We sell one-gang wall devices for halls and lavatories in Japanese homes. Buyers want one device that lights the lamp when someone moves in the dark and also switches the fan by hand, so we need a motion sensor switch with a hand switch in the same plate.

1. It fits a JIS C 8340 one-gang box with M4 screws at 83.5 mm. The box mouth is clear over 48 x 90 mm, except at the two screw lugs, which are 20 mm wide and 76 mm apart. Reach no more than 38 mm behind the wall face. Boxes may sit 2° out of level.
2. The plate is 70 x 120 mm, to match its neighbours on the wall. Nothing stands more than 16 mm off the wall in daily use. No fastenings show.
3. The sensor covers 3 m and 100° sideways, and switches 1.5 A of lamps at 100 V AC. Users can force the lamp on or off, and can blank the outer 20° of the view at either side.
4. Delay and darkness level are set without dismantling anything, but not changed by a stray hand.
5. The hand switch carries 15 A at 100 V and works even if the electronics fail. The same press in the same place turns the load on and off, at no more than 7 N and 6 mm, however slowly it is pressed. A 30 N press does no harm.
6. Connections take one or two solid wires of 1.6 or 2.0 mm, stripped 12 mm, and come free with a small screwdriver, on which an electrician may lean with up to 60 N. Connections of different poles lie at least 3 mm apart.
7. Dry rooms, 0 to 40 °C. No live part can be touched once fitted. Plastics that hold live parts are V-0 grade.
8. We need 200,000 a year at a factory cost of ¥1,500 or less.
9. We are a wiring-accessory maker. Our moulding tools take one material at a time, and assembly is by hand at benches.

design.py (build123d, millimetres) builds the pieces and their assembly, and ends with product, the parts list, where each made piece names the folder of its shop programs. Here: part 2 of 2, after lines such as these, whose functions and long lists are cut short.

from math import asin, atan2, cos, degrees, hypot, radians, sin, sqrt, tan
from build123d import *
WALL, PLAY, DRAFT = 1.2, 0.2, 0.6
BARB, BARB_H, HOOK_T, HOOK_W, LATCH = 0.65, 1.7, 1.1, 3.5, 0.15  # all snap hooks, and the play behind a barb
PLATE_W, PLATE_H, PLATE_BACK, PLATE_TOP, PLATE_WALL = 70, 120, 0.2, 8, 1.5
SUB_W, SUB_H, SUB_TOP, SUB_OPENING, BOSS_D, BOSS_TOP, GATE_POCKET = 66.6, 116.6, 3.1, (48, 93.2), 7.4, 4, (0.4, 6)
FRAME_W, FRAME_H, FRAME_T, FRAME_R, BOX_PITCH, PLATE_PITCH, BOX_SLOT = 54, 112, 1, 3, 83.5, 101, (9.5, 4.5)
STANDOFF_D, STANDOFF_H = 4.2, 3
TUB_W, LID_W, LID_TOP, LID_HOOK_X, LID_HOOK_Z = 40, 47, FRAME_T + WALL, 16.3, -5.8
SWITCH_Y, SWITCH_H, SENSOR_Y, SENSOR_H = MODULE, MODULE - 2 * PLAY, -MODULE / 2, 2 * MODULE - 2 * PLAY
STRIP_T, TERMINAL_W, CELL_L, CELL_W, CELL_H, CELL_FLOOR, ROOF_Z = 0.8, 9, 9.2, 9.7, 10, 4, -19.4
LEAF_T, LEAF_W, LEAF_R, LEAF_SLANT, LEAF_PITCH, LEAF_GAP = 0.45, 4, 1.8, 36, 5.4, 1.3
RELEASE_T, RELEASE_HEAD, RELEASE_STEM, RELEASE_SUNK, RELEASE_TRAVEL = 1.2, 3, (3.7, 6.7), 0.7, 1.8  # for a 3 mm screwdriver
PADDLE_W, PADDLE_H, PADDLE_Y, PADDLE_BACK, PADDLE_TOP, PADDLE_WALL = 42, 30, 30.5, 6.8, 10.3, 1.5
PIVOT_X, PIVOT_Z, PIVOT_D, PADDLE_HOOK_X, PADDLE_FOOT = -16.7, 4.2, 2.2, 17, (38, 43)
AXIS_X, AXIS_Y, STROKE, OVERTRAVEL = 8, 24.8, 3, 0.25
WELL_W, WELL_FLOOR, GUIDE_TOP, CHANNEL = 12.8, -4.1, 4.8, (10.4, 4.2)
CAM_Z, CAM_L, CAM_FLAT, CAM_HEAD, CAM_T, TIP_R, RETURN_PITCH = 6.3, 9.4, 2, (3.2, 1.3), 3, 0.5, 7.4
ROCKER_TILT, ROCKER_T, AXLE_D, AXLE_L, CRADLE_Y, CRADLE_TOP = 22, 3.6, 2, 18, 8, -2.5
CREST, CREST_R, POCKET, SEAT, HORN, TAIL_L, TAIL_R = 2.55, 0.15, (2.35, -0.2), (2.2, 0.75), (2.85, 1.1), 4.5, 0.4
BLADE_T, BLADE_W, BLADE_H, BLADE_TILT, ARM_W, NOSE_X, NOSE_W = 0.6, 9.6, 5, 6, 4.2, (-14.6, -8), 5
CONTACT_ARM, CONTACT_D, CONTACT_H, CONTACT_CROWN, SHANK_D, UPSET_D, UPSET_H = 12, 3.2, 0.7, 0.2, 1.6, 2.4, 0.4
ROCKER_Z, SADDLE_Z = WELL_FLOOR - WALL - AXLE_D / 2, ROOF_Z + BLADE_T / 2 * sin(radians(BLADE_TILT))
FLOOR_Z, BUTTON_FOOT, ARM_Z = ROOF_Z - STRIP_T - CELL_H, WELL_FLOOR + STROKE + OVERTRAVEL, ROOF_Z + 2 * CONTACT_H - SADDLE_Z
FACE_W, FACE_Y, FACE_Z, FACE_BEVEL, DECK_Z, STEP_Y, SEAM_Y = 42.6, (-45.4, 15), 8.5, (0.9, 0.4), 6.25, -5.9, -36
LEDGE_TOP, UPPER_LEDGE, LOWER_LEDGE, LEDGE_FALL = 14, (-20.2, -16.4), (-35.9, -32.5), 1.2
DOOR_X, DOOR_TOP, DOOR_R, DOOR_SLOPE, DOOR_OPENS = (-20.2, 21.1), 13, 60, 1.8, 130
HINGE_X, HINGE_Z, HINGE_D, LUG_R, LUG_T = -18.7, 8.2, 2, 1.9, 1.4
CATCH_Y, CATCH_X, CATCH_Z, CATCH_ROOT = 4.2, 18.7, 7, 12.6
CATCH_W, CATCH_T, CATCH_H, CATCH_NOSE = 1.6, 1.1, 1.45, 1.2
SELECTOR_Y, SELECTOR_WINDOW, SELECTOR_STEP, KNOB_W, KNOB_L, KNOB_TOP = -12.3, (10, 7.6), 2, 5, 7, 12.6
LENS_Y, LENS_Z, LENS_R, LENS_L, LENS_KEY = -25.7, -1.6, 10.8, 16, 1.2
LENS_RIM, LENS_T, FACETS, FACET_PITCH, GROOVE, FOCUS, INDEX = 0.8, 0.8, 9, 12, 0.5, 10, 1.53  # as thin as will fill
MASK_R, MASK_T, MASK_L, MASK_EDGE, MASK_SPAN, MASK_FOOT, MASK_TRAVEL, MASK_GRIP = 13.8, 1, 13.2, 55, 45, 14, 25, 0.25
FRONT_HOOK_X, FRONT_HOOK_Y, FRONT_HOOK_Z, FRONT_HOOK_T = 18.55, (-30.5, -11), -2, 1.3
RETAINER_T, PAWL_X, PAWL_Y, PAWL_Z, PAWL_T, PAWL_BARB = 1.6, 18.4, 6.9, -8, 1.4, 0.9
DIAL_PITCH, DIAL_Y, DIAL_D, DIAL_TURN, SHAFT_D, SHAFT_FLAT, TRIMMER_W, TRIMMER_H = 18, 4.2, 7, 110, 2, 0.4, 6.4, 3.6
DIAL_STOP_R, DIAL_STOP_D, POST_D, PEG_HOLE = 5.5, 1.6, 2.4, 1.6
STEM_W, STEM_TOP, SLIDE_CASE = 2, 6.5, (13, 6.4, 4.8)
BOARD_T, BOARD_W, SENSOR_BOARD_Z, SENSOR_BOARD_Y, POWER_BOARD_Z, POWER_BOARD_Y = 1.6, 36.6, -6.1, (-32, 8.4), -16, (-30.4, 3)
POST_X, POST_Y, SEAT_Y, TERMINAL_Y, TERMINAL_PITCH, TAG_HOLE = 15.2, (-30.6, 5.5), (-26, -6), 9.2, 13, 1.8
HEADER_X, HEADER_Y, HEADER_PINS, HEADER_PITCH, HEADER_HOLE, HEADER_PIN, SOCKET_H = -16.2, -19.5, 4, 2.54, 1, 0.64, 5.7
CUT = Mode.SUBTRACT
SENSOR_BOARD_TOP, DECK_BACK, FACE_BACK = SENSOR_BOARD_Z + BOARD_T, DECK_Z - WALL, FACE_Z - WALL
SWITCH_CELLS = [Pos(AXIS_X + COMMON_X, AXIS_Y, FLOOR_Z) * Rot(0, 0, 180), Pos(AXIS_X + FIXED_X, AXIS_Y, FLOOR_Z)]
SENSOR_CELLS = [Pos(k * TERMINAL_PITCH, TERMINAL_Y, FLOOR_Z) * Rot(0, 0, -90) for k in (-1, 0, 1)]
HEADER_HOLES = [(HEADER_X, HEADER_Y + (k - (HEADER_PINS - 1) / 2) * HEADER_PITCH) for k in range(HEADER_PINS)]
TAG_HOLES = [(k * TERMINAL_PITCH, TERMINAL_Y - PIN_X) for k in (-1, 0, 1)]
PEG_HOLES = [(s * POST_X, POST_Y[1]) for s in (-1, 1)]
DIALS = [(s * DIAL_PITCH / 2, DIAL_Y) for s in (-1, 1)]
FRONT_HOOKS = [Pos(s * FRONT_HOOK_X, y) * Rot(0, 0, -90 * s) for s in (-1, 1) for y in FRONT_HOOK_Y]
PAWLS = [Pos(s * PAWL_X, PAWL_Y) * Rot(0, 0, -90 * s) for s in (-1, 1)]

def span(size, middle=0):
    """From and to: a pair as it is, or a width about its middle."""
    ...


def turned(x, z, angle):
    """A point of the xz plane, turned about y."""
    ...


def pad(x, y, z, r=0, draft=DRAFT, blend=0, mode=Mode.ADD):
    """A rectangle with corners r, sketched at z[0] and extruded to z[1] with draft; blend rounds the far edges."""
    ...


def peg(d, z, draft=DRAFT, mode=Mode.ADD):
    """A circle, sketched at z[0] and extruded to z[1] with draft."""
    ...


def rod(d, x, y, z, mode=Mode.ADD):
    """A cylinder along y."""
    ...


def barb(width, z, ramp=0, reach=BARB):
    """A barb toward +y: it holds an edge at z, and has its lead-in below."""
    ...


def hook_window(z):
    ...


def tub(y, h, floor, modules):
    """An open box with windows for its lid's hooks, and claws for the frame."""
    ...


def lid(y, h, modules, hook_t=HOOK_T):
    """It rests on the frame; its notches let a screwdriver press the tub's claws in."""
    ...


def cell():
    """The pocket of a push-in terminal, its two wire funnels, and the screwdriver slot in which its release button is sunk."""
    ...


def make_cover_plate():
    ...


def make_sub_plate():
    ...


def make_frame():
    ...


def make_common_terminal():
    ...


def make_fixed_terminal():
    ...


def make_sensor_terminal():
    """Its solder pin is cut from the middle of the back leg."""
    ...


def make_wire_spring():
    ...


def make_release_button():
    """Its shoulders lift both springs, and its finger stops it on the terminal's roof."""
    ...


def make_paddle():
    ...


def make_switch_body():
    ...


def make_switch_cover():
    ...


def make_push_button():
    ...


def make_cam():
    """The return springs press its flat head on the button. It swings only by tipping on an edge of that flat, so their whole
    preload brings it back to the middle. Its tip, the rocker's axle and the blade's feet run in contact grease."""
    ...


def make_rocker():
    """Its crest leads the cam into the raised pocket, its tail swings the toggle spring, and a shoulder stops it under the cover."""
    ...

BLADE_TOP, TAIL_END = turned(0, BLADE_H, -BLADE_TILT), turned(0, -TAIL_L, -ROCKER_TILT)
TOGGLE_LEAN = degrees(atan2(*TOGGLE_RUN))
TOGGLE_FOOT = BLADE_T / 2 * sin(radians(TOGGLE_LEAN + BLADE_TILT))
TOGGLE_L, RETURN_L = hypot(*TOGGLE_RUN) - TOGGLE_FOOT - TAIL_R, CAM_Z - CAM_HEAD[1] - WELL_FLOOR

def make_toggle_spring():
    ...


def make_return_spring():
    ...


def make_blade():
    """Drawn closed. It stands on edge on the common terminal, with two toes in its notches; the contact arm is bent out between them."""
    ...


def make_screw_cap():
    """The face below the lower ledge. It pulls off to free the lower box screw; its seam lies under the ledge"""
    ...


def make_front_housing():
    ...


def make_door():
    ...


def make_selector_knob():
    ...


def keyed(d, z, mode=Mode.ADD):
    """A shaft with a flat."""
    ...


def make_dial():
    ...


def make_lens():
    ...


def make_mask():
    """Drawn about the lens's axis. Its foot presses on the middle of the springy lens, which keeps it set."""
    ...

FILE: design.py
def make_lens_holder():
    with BuildPart() as holder:
        lid(SENSOR_Y, SENSOR_H, [-1, 0])
        with BuildPart():  # cheeks under the lens
            rod(2 * (LENS_R - LENS_RIM), 0, 100, LENS_Z)
            with BuildPart(mode=Mode.INTERSECT), Locations((0, LENS_Y)), GridLocations(0, LENS_L - WALL, 1, 2):
                pad(30, WALL, (LID_TOP, LEDGE_TOP))
        with Locations((0, LENS_Y)):
            pad(17, LENS_L - 2 * WALL, (LID_TOP, FRAME_T), draft=20, mode=CUT)  # the detector's window
            with GridLocations(0, LENS_L - 1, 1, 2):
                pad(LENS_KEY, 0.9, (LENS_Z + LENS_R - 2, LENS_Z + LENS_R), draft=0)
        with Locations((0, LENS_Y)), PolarLocations(0, 2):  # slots of the masks
            pad((MASK_R - 1.7, MASK_R + 0.1), MASK_L + PLAY, (LID_TOP, FRAME_T), draft=0, mode=CUT)
        pad(STEM_W + 2 * SELECTOR_STEP + 1, span(STEM_W + 0.6, SELECTOR_Y), (LID_TOP, FRAME_T), mode=CUT)
        with Locations(*DIALS):
            peg(SHAFT_D + 1 + 3 * PLAY, (LID_TOP, FRAME_T), 0, CUT)
        with Locations(*FRONT_HOOKS):
            pad(HOOK_W + 2 * PLAY, (-FRONT_HOOK_T - BARB, BARB + 0.1), (LID_TOP, FRAME_T), draft=0, mode=CUT)
        with Locations(*[(s * POST_X, y) for s in (-1, 1) for y in POST_Y]):  # posts that hold the sensor board down
            peg(POST_D, (FRAME_T, SENSOR_BOARD_TOP + LATCH))
        with Locations(*PEG_HOLES):
            peg(PEG_HOLE - PLAY, (SENSOR_BOARD_TOP + LATCH, SENSOR_BOARD_Z + PLAY), 3)
    return holder.part


def make_rear_case():
    floor, front = FLOOR_Z - CELL_FLOOR + WALL, TERMINAL_Y - CELL_L - STRIP_T - WALL - 0.1
    with BuildPart() as case:
        tub(SENSOR_Y, SENSOR_H, floor, [-1, 0])
        pad(TUB_W - 1.5, (front, SENSOR_Y + SENSOR_H / 2 - 0.7), (floor, FLOOR_Z + CELL_H), r=0.7)
        with Locations(*SENSOR_CELLS):
            cell()
        with GridLocations(TERMINAL_PITCH, 0, 2, 1):  # slots between the poles
            pad(1.1, (TERMINAL_Y - CELL_L, TERMINAL_Y), (floor - WALL, FLOOR_Z + CELL_H / 3), mode=CUT)
        with Locations(*FRONT_HOOKS):
            hook_window(FRONT_HOOK_Z)
        with Locations(*PAWLS):
            hook_window(PAWL_Z)
        edge = TUB_W / 2 - 0.7
        with GridLocations(2 * TERMINAL_PITCH, 0, 2, 1):  # ribs under the two boards
            pad(1.4, (SENSOR_Y - SENSOR_H / 2 + 0.7, POWER_BOARD_Y[0] - PLAY), (floor, SENSOR_BOARD_Z), draft=0.5)
        with Locations(*[(0, y) for y in SEAT_Y]), PolarLocations(0, 2):
            pad((BOARD_W / 2 - 1.2, edge), WALL, (floor, POWER_BOARD_Z))
    return case.part


def make_retainer():
    y, root, top = (TERMINAL_Y - CELL_L, TERMINAL_Y + STRIP_T), ROOF_Z + RETAINER_T, PAWL_Z + LATCH - PLAY
    with BuildPart() as retainer:
        pad(BOARD_W, y, (ROOF_Z, root), r=0.5)
        with GridLocations(TERMINAL_PITCH, 0, 2, 1):  # ribs between the poles
            pad(WALL, y, (ROOF_Z, ROOF_Z - STRIP_T))
        # A wall stiffens it and seats the sensor board; two pawls lead the push of wires and screwdriver into the case
        pad(2 * (PAWL_X - PAWL_T - WALL), span(1.4, POST_Y[1]), (root, SENSOR_BOARD_Z))
        with Locations(*PAWLS):
            pad(HOOK_W + 2 * PLAY, (-PAWL_T, 0), (ROOF_Z, top), draft=0.5)
            barb(HOOK_W, top, reach=PAWL_BARB)
        inner = retainer.edges().filter_by(Axis.Y).filter_by_position(Axis.X, WALL - PAWL_X, PAWL_X - WALL)
        fillet(inner.filter_by_position(Axis.Z, root - PLAY, root + PLAY), 0.5)  # the roots of wall and pawls
    return retainer.part


def board(y, holes, size):
    # The holes of the parts' leads are left out
    with BuildPart() as bare:
        pad(BOARD_W, y, (0, BOARD_T), draft=0)
        for spots, d in (HEADER_HOLES, HEADER_HOLE), (holes, size):
            for spot in spots:
                with Locations(spot):
                    peg(d, (0, BOARD_T), 0, CUT)
    return bare.part


def make_sensor_board():
    return board(SENSOR_BOARD_Y, PEG_HOLES, PEG_HOLE)


def make_power_board():
    return board(POWER_BOARD_Y, TAG_HOLES, TAG_HOLE)


# Bought parts; detector, slide switch and trimmers without their leads
def make_contact(grip):
    """Bimetal contact rivet, as set: copper with a 0.3 face of silver-nickel."""
    r, shank, upset, end = CONTACT_D / 2, SHANK_D / 2, UPSET_D / 2, -grip - UPSET_H
    with BuildPart() as contact:
        with BuildSketch(Plane.XZ):
            with BuildLine():
                Polyline((r, CONTACT_H - CONTACT_CROWN), (r, 0), (shank, 0), (shank, -grip),
                         (upset, -grip), (upset, end), (0, end), (0, CONTACT_H))
                TangentArc((0, CONTACT_H), (r, CONTACT_H - CONTACT_CROWN), tangent=(1, 0))
            make_face()
        revolve(axis=Axis.Z)
    return contact.part


def make_header():
    with BuildPart() as header:
        pad(2.5, HEADER_PINS * HEADER_PITCH, (0, -2.5), draft=0)
        with GridLocations(0, HEADER_PITCH, 1, HEADER_PINS):
            pad(HEADER_PIN, HEADER_PIN, (BOARD_T + 1, -7), draft=0)
    return header.part


def make_socket():
    with BuildPart() as socket:
        pad(2.5, HEADER_PINS * HEADER_PITCH + 0.4, (0, SOCKET_H), draft=0)
        with GridLocations(0, HEADER_PITCH, 1, HEADER_PINS):
            pad(HEADER_PIN, HEADER_PIN, (0, -BOARD_T - 1), draft=0)
            pad(HEADER_PIN - 0.04, HEADER_PIN, (SOCKET_H, 0.6), draft=0, mode=CUT)  # between its spring contacts
            pad(1.8, 1.8, (SOCKET_H, SOCKET_H - 0.7), draft=40, mode=CUT)
    return socket.part


def make_detector():
    with BuildPart() as can:  # TO-5
        peg(9.2, (0, 0.5), 0)
        peg(8.2, (0, 4.6), 0)
        pad(4, 3, (4.6, 4.5), draft=0, mode=CUT)
    return can.part


def make_slide_switch():
    with BuildPart() as case:
        pad(*SLIDE_CASE[:2], (0, SLIDE_CASE[2]), draft=0)
        pad(STEM_W + 2 * SELECTOR_STEP, STEM_W + 0.1, (1, SLIDE_CASE[2]), draft=0, mode=CUT)
    return case.part


def make_switch_stem():
    with BuildPart() as stem:
        pad(STEM_W, STEM_W, (1, STEM_TOP - SENSOR_BOARD_TOP), draft=0)
    return stem.part


def make_trimmer():
    with BuildPart() as case:
        pad(TRIMMER_W, TRIMMER_W, (0, TRIMMER_H), r=1, draft=0)
        peg(4.1, (0.5, TRIMMER_H), 0, CUT)
    return case.part


def make_trimmer_rotor():
    with BuildPart() as rotor:
        peg(4, (0.5, TRIMMER_H), 0)
        keyed(SHAFT_D, (0.5, TRIMMER_H), CUT)
    return rotor.part

def make_standoff():
    """Self-clinching, M3."""
    with BuildPart() as standoff:
        peg(STANDOFF_D, (0, STANDOFF_H), 0)
        peg(3, (0, STANDOFF_H), 0, CUT)
    return standoff.part


def make_screw(d, length, head_d, head_h):
    """ISO 7045 pan head."""
    with BuildPart() as screw:
        peg(head_d, (0, head_h), 0)
        fillet(screw.edges().sort_by(Axis.Z)[-1], head_h / 2)
        peg(d, (0, -length), 0)
        with PolarLocations(0, 2, 0, 180):
            pad(d, d / 5, (head_h, head_h / 3), draft=5, mode=CUT)
    return screw.part


if __name__ == "__main__":
    ON_WALL = Pos(0, 0, PLATE_H / 2) * Rot(90, 0, 0)
    AXIS = ON_WALL * Pos(AXIS_X, AXIS_Y)
    ROCKER = AXIS * Pos(0, 0, ROCKER_Z) * Rot(0, -ROCKER_TILT, 0)
    BLADE = AXIS * Pos(0, 0, SADDLE_Z)
    TOGGLE = BLADE * Pos(BLADE_TOP[0], 0, BLADE_TOP[1]) * Rot(0, TOGGLE_LEAN, 0) * Pos(0, 0, TOGGLE_FOOT)
    ON_BOARD = ON_WALL * Pos(0, 0, SENSOR_BOARD_TOP)
    CELLS = [ON_WALL * place for place in SWITCH_CELLS + SENSOR_CELLS]
    wire_spring, release = make_wire_spring(), make_release_button()
    mask, return_spring = make_mask(), make_return_spring()
    sensor_terminal, dial, trimmer, rotor = make_sensor_terminal(), make_dial(), make_trimmer(), make_trimmer_rotor()
    box_screw, plate_screw, standoff = make_screw(4, 25, 8, 3.1), make_screw(3, 4, 5.6, 2.4), make_standoff()

    assembly = Compound(children=[
        ON_WALL * make_frame(),  # Frame-1
        *[ON_WALL * Pos(0, y) * standoff for y in span(PLATE_PITCH)],  # Standoff
        ON_WALL * make_sub_plate(),  # Sub-plate-1
        ON_WALL * make_cover_plate(),  # Cover plate-1
        *[ON_WALL * Pos(0, y, FRAME_T) * box_screw for y in span(BOX_PITCH)],  # Box screw
        *[ON_WALL * Pos(0, y, BOSS_TOP) * plate_screw for y in span(PLATE_PITCH)],  # Plate screw
        ON_WALL * make_paddle(),  # Paddle-1
        ON_WALL * make_switch_body(),  # Switch body-1
        ON_WALL * make_switch_cover(),  # Switch cover-1
        AXIS * make_push_button(),  # Push button-1
        AXIS * Pos(0, 0, CAM_Z) * make_cam(),  # Cam-1
        *[AXIS * Pos(0, y, WELL_FLOOR) * return_spring for y in span(RETURN_PITCH)],  # Return spring
        ROCKER * make_rocker(),  # Rocker-1
        TOGGLE * make_toggle_spring(),  # Toggle spring-1
        BLADE * make_blade(),  # Blade-1
        BLADE * Pos(-CONTACT_ARM, 0, ARM_Z) * Rot(180, 0, 0) * make_contact(BLADE_T),  # Moving contact-1
        AXIS * Pos(-CONTACT_ARM, 0, ROOF_Z) * make_contact(STRIP_T),  # Contact-1
        CELLS[0] * make_common_terminal(),  # Common terminal-1
        CELLS[1] * make_fixed_terminal(),  # Fixed terminal-1
        *[place * sensor_terminal for place in CELLS[2:]],  # Sensor terminal
        *[place * Pos(0, y) * wire_spring for place in CELLS for y in span(LEAF_PITCH)],  # Wire spring
        *[place * release for place in CELLS],  # Release button
        ON_WALL * make_rear_case(),  # Rear case-1
        ON_WALL * make_retainer(),  # Retainer-1
        ON_WALL * Pos(0, 0, POWER_BOARD_Z) * make_power_board(),  # Power board-1
        ON_WALL * Pos(HEADER_X, HEADER_Y, POWER_BOARD_Z + BOARD_T) * make_socket(),  # Socket-1
        ON_WALL * Pos(HEADER_X, HEADER_Y, SENSOR_BOARD_Z) * make_header(),  # Header-1
        ON_WALL * Pos(0, 0, SENSOR_BOARD_Z) * make_sensor_board(),  # Sensor board-1
        ON_BOARD * Pos(0, LENS_Y) * make_detector(),  # Detector-1
        ON_BOARD * Pos(0, SELECTOR_Y) * make_slide_switch(),  # Slide switch-1
        ON_BOARD * Pos(SELECTOR_STEP, SELECTOR_Y) * make_switch_stem(),  # Switch stem-1
        *[ON_BOARD * Pos(*spot) * trimmer for spot in DIALS],  # Trimmer
        *[ON_BOARD * Pos(*spot) * rotor for spot in DIALS],  # Trimmer rotor
        ON_WALL * make_lens_holder(),  # Lens holder-1
        ON_WALL * Pos(0, LENS_Y) * make_lens(),  # Lens-1
        *[ON_WALL * Pos(0, LENS_Y, LENS_Z) * Rot(0, 0, a) * Rot(0, MASK_EDGE + MASK_FOOT, 0) * mask for a in (180, 0)],  # Mask
        *[ON_WALL * Pos(*spot) * dial for spot in DIALS],  # Dial
        ON_WALL * Pos(SELECTOR_STEP, SELECTOR_Y) * make_selector_knob(),  # Selector knob-1
        ON_WALL * make_front_housing(),  # Front housing-1
        ON_WALL * make_door(),  # Door-1
        ON_WALL * make_screw_cap(),  # Screw cap-1
    ])

    def at(x, y, z, place=ON_WALL):
        return list((place * Pos(x, y, z)).position)

    def made(name, material, finish, **more):
        return {name: {"folder": name.lower().replace(" ", "_").replace("-", "_"), "material": material, "finish": finish, **more}}

    def bought(name, sold_as, finish, grams, **more):
        return {name: {"bought": sold_as, "finish": finish, "grams": grams, **more}}

    def copies(name, *numbers):
        return [f"{name}-{k}" for k in numbers]

    def joint(name, kind, where, axis, ends, on="frame", **more):
        return {"name": name, "type": kind, "on": on, "moves": name, "at": where, "axis": axis, "range": ends, **more}

    def stops(name, ends, *between):
        return [{"joint": name, "at": end, "between": between} for end in ends]

    def put(*names, way=(0, -1, 0), travel=45):
        return {"put": list(names), "from": way, "travel": travel}

    def pressed(side, tilt):
        x, z = turned(*SEAT, -tilt)
        edge, link = CAM_FLAT / 2, hypot(CAM_FLAT / 2, CAM_L)
        swing = asin((x - edge) / link) + asin(edge / link)
        stroke = min(STROKE, CAM_Z - ROCKER_Z - z - sqrt(link**2 - (x - edge) ** 2))
        return {"paddle": PADDLE_TURN * stroke / STROKE, "cam.turn": side * degrees(swing), "rocker": ROCKER_TILT - side * tilt}

    def press(side):
        """One press: the cam finds the raised pocket and tips the rocker past centre, rocker and blade snap over, the cam comes back."""
        snap = {**pressed(side, -ROCKER_TILT), "blade": BLADE_TILT * (1 + side)}
        moves = pressed(side, ROCKER_TILT), pressed(side, 7), pressed(side, -8), snap, {"paddle": 0, "cam.turn": side * 11}, {"cam.turn": 0}
        return [{"move": move, "seconds": 0.15} for move in moves]

    UP, DOWN, IN, OUT, RIGHT = [0, 0, 1], [0, 0, -1], [0, 1, 0], [0, -1, 0], [1, 0, 0]
    IVORY, GREY, BLACK, WHITE = "#efe6d8 plastic", "#55585c plastic", "#18181a plastic", "white plastic"
    PADDLE_TURN = degrees(asin(STROKE / (AXIS_X - PIVOT_X)))
    CAM_SWING = pressed(1, -ROCKER_TILT)["cam.turn"]
    CONTACT_NAME = "bimetal contact rivet, AgNi10 on copper, head 3.2, shank 1.6"
    SWITCH_NAME, TRIMMER_NAME = "slide switch SP3T, 2 mm steps with detents", "trimmer 100k, 6 mm, hollow rotor"

    product = {
        "name": "Wall switch with motion sensor and push paddle",
        "yearly": 200000,
        "pieces": {
            **made("Cover plate", "ABS V0", IVORY),
            **made("Sub-plate", "ABS V0", IVORY),
            **made("Frame", "galvanised steel DX51D", "zinc steel"),
            **made("Paddle", "ABS V0", IVORY),
            **made("Switch body", "PBT-GF30 V0", GREY),
            **made("Switch cover", "PC V0", GREY),
            **made("Push button", "acetal (POM)", WHITE),
            **made("Cam", "PA6", WHITE),
            **made("Rocker", "PBT-GF30 V0", BLACK),
            **made("Return spring", "stainless steel 304", "stainless steel"),
            **made("Toggle spring", "stainless steel 304", "stainless steel"),
            **made("Blade", "brass C260", "silver"),
            **made("Common terminal", "brass C260", "silver"),
            **made("Fixed terminal", "brass C260", "tin"),
            **made("Sensor terminal", "brass C260", "tin"),
            **made("Wire spring", "stainless spring steel 301", "stainless steel", flexible=True),
            **made("Release button", "PBT-GF30 V0", WHITE),
            **made("Rear case", "PBT-GF30 V0", GREY),
            **made("Retainer", "PBT-GF30 V0", GREY),
            **made("Power board", "FR4", "green"),
            **made("Sensor board", "FR4", "green"),
            **made("Lens holder", "ABS V0", BLACK),
            **made("Lens", "HDPE", "#dcdad8 plastic", flexible=True),
            **made("Mask", "ABS", "#cfc8bc plastic"),
            **made("Dial", "ABS V0", IVORY),
            **made("Selector knob", "ABS V0", IVORY),
            **made("Front housing", "ABS V0", IVORY),
            **made("Door", "ABS V0", IVORY),
            **made("Screw cap", "ABS V0", IVORY),
            "Box screw": {"bought": "ISO7045 M4x25"},
            "Plate screw": {"bought": "ISO7045 M3x4"},
            "Standoff": {"bought": "STANDOFF M3x3"},
            **bought("Contact", f"{CONTACT_NAME} x 1.7", "silver", 0.08, set=True),
            **bought("Moving contact", f"{CONTACT_NAME} x 1.5", "silver", 0.08, set=True),
            **bought("Header", "pin header 1 x 4, 2.54 mm", BLACK, 0.3),
            **bought("Socket", "pin header socket 1 x 4, 2.54 mm, 5.7 high", BLACK, 0.3),
            **bought("Detector", "digital pyroelectric infrared sensor, TO-5, 3.3 V", "nickel", 1),
            **bought("Slide switch", SWITCH_NAME, "nickel", 0.8),
            **bought("Switch stem", SWITCH_NAME, BLACK, 0.1),
            **bought("Trimmer", TRIMMER_NAME, BLACK, 0.3),
            **bought("Trimmer rotor", TRIMMER_NAME, WHITE, 0.1),
        },
        "bodies": {
            "frame": ["Frame-1"], "paddle": ["Paddle-1"], "button": ["Push button-1", *copies("Return spring", 1, 2)], "cam": ["Cam-1"],
            "rocker": ["Rocker-1"], "blade": ["Blade-1", "Moving contact-1", "Toggle spring-1"],
            "door": ["Door-1"], "selector": ["Selector knob-1", "Switch stem-1"], "left mask": ["Mask-1"], "right mask": ["Mask-2"],
            "delay": ["Dial-1", "Trimmer rotor-1"], "daylight": ["Dial-2", "Trimmer rotor-2"],
            **{f"release {k}": [f"Release button-{k}"] for k in range(1, 6)},
        },
        "joins": [
            ["Cover plate-1", "Sub-plate-1", "snap"], ["Switch body-1", "Frame-1", "snap"], ["Rear case-1", "Frame-1", "snap"],
            *[[name, "Switch cover-1", "snap"] for name in ("Paddle-1", "Push button-1")], ["Switch cover-1", "Switch body-1", "snap"],
            *[[name, "Rear case-1", "snap"] for name in ("Retainer-1", "Lens holder-1", "Front housing-1")],
            ["Door-1", "Front housing-1", "snap"],
            ["Screw cap-1", "Frame-1", "snap"], ["Moving contact-1", "Blade-1", "stake"], ["Contact-1", "Fixed terminal-1", "stake"],
            *[[name, "Frame-1", "press"] for name in copies("Standoff", 1, 2)],  # clinched: the sheet flows into a groove
            ["Header-1", "Socket-1", "press"], ["Toggle spring-1", "Blade-1", "press"],
            *[[name, "Power board-1", "solder"] for name in ["Socket-1", *copies("Sensor terminal", 1, 2, 3)]],
            *[[name, "Sensor board-1", "solder"] for name in ["Header-1", "Detector-1", "Slide switch-1", "Trimmer-1", "Trimmer-2"]],
        ],
        "joints": [
            joint("paddle", "hinge", at(PIVOT_X, PADDLE_Y, PIVOT_Z), UP, [0, PADDLE_TURN]),
            joint("button", "slide", at(0, 0, 0, AXIS), IN, [0, STROKE]),
            joint("cam", "turn-slide", at(0, 0, CAM_Z, AXIS), IN, {"slide": [0, 0.3], "turn": [-CAM_SWING, CAM_SWING]}, on="button", about=DOWN),
            joint("rocker", "hinge", at(0, 0, 0, ROCKER), UP, [0, 2 * ROCKER_TILT]),
            joint("blade", "hinge", at(0, 0, 0, BLADE), UP, [0, 2 * BLADE_TILT]),
            joint("door", "hinge", at(HINGE_X, CATCH_Y, HINGE_Z), DOWN, [0, DOOR_OPENS], holds_by=["Front housing-1", "Door-1"]),
            joint("selector", "slide", at(SELECTOR_STEP, SELECTOR_Y, 0), RIGHT, [-2 * SELECTOR_STEP, 0],
                  holds_by=["Switch stem-1", "Slide switch-1"]),
            joint("delay", "hinge", at(*DIALS[0], 0), IN, [-DIAL_TURN, DIAL_TURN], holds_by=["Trimmer rotor-1", "Trimmer-1"]),
            joint("daylight", "hinge", at(*DIALS[1], 0), IN, [-DIAL_TURN, DIAL_TURN], holds_by=["Trimmer rotor-2", "Trimmer-2"]),
            joint("left mask", "hinge", at(0, LENS_Y, LENS_Z), UP, [0, MASK_TRAVEL], holds_by=["Mask-1", "Lens-1"]),
            joint("right mask", "hinge", at(0, LENS_Y, LENS_Z), DOWN, [0, MASK_TRAVEL], holds_by=["Mask-2", "Lens-1"]),
            *[joint(f"release {k}", "slide", at(RELEASE_STEM[0], 0, 0, place), OUT, [0, RELEASE_TRAVEL]) for k, place in enumerate(CELLS, 1)],
        ],
        "limbs": [{"name": "door catch", "of": "Front housing-1", "at": at(CATCH_X - CATCH_T / 2, CATCH_ROOT, DECK_Z), "axis": IN, "range": [0, 5],
                   "box": [[CATCH_X - CATCH_T - 0.1, CATCH_Y - 1, DECK_BACK - 0.1], [CATCH_X + CATCH_NOSE + 0.02, CATCH_ROOT, FACE_Z]]}],
        "followers": [
            {"joint": "button", "between": ["Push button-1", "Paddle-1"], "toward": -1},
            {"joint": "cam.slide", "between": ["Cam-1", "Push button-1"], "toward": -1},
            {"joint": "door catch", "between": ["door catch", "Door-1"], "toward": -1},
        ],
        "stops": [
            *stops("paddle", [0, PADDLE_TURN], "Paddle-1", "Switch cover-1"),
            *stops("rocker", [0, 2 * ROCKER_TILT], "Rocker-1", "Switch cover-1"),
            *stops("blade", [0], "Moving contact-1", "Contact-1"),
            *stops("blade", [2 * BLADE_TILT], "Blade-1", "Switch cover-1"),
            *stops("door", [DOOR_OPENS], "Door-1", "Cover plate-1"),
            *stops("delay", [-DIAL_TURN, DIAL_TURN], "Dial-1", "Front housing-1"),
            *stops("daylight", [-DIAL_TURN, DIAL_TURN], "Dial-2", "Front housing-1"),
            *stops("left mask", [0], "Mask-1", "Lens holder-1"), *stops("left mask", [MASK_TRAVEL], "Mask-1", "Front housing-1"),
            *stops("right mask", [0], "Mask-2", "Lens holder-1"), *stops("right mask", [MASK_TRAVEL], "Mask-2", "Front housing-1"),
        ],
        "springs": [
            *[{"copy": f"Return spring-{k}", "from": ["frame", at(0, y, WELL_FLOOR, AXIS)], "to": ["cam", at(0, y, WELL_FLOOR + RETURN_L, AXIS)]}
              for k, y in enumerate(span(RETURN_PITCH), 1)],
            {"copy": "Toggle spring-1", "from": ["blade", at(BLADE_TOP[0], 0, BLADE_TOP[1], BLADE)],
             "to": ["rocker", at(0, 0, -TAIL_L - TAIL_R, ROCKER)]},
        ],
        "bends": [[f"Wire spring-{k + 1}", f"Release button-{k // 2 + 1}"] for k in range(10)],
        "order": [
            {"group": "moving contact", "steps": [put("Blade-1"), put("Moving contact-1", way=IN),
                                                  put("Toggle spring-1", way=list(Plane(TOGGLE).z_dir))]},
            {"group": "fixed contact", "steps": [put("Fixed terminal-1"), put("Contact-1")]},
            {"group": "switch", "steps": [
                put("Switch body-1"), put(*copies("Release button", 1, 2)), put(*copies("Wire spring", 1, 2, 3, 4)),
                put("Common terminal-1"), put("@fixed contact"), put("@moving contact"), put("Rocker-1"),
                put("Switch cover-1"), put(*copies("Return spring", 1, 2)), put("Cam-1"), put("Push button-1")]},
            {"group": "power", "steps": [put("Power board-1"), put("Socket-1")]},
            {"group": "boards", "steps": [
                put("Sensor board-1"), put("Detector-1"), put("Slide switch-1", "Switch stem-1"),
                put("Trimmer-1", "Trimmer rotor-1"), put("Trimmer-2", "Trimmer rotor-2"), put("Header-1", way=IN)]},
            {"group": "front", "steps": [put("Front housing-1"), put("Door-1")]},
            {"group": "sensor", "steps": [
                put("Rear case-1"), put(*copies("Release button", 3, 4, 5)), put(*copies("Wire spring", *range(5, 11))),
                put(*copies("Sensor terminal", 1, 2, 3)), put("Retainer-1"),
                put("@power"), put("@boards"),  # the terminals' pins are soldered from the front, then the sensor board plugs in
                put("Lens holder-1"), put(*copies("Dial", 1, 2)), put("Selector knob-1"), put("Lens-1"), put(*copies("Mask", 1, 2)),
                put("@front")]},
            put("Frame-1"), put(*copies("Standoff", 1, 2), way=IN), put("@switch"), put("@sensor"),
            # On site: wire the device, screw it to the box and level it, then press on paddle and cap.
            put(*copies("Box screw", 1, 2)), put("Paddle-1"), put("Screw cap-1"),
            put("Sub-plate-1"), put(*copies("Plate screw", 1, 2)), put("Cover plate-1"),
        ],
        "show": [
            *press(1), *press(-1),
            {"move": {"selector": -2 * SELECTOR_STEP}, "seconds": 0.4},
            {"move": {"door": DOOR_OPENS}, "seconds": 0.9},
            {"move": {"delay": 80, "daylight": -60}, "seconds": 0.6},
            {"move": {"door": 0}, "seconds": 0.7},
            {"move": {"left mask": MASK_TRAVEL, "right mask": MASK_TRAVEL}, "seconds": 0.5},
            {"move": {"selector": -SELECTOR_STEP}, "seconds": 0.3},
            {"light": True, "seconds": 0.7},
        ],
        "spec": {
            "size": [PLATE_W, None, PLATE_H], "volts": 100, "mates": [["Frame-1", f"holes {BOX_PITCH}"]],
            "work": [{"drive": "paddle", "by": "finger", "out": "button", "travel": STROKE}],
            "loads": [{"joint": "paddle", "newtons": 30}],
        },
        "stands": False,
        "mounted": ["Frame-1", "Box screw-1", "Box screw-2"],
    }
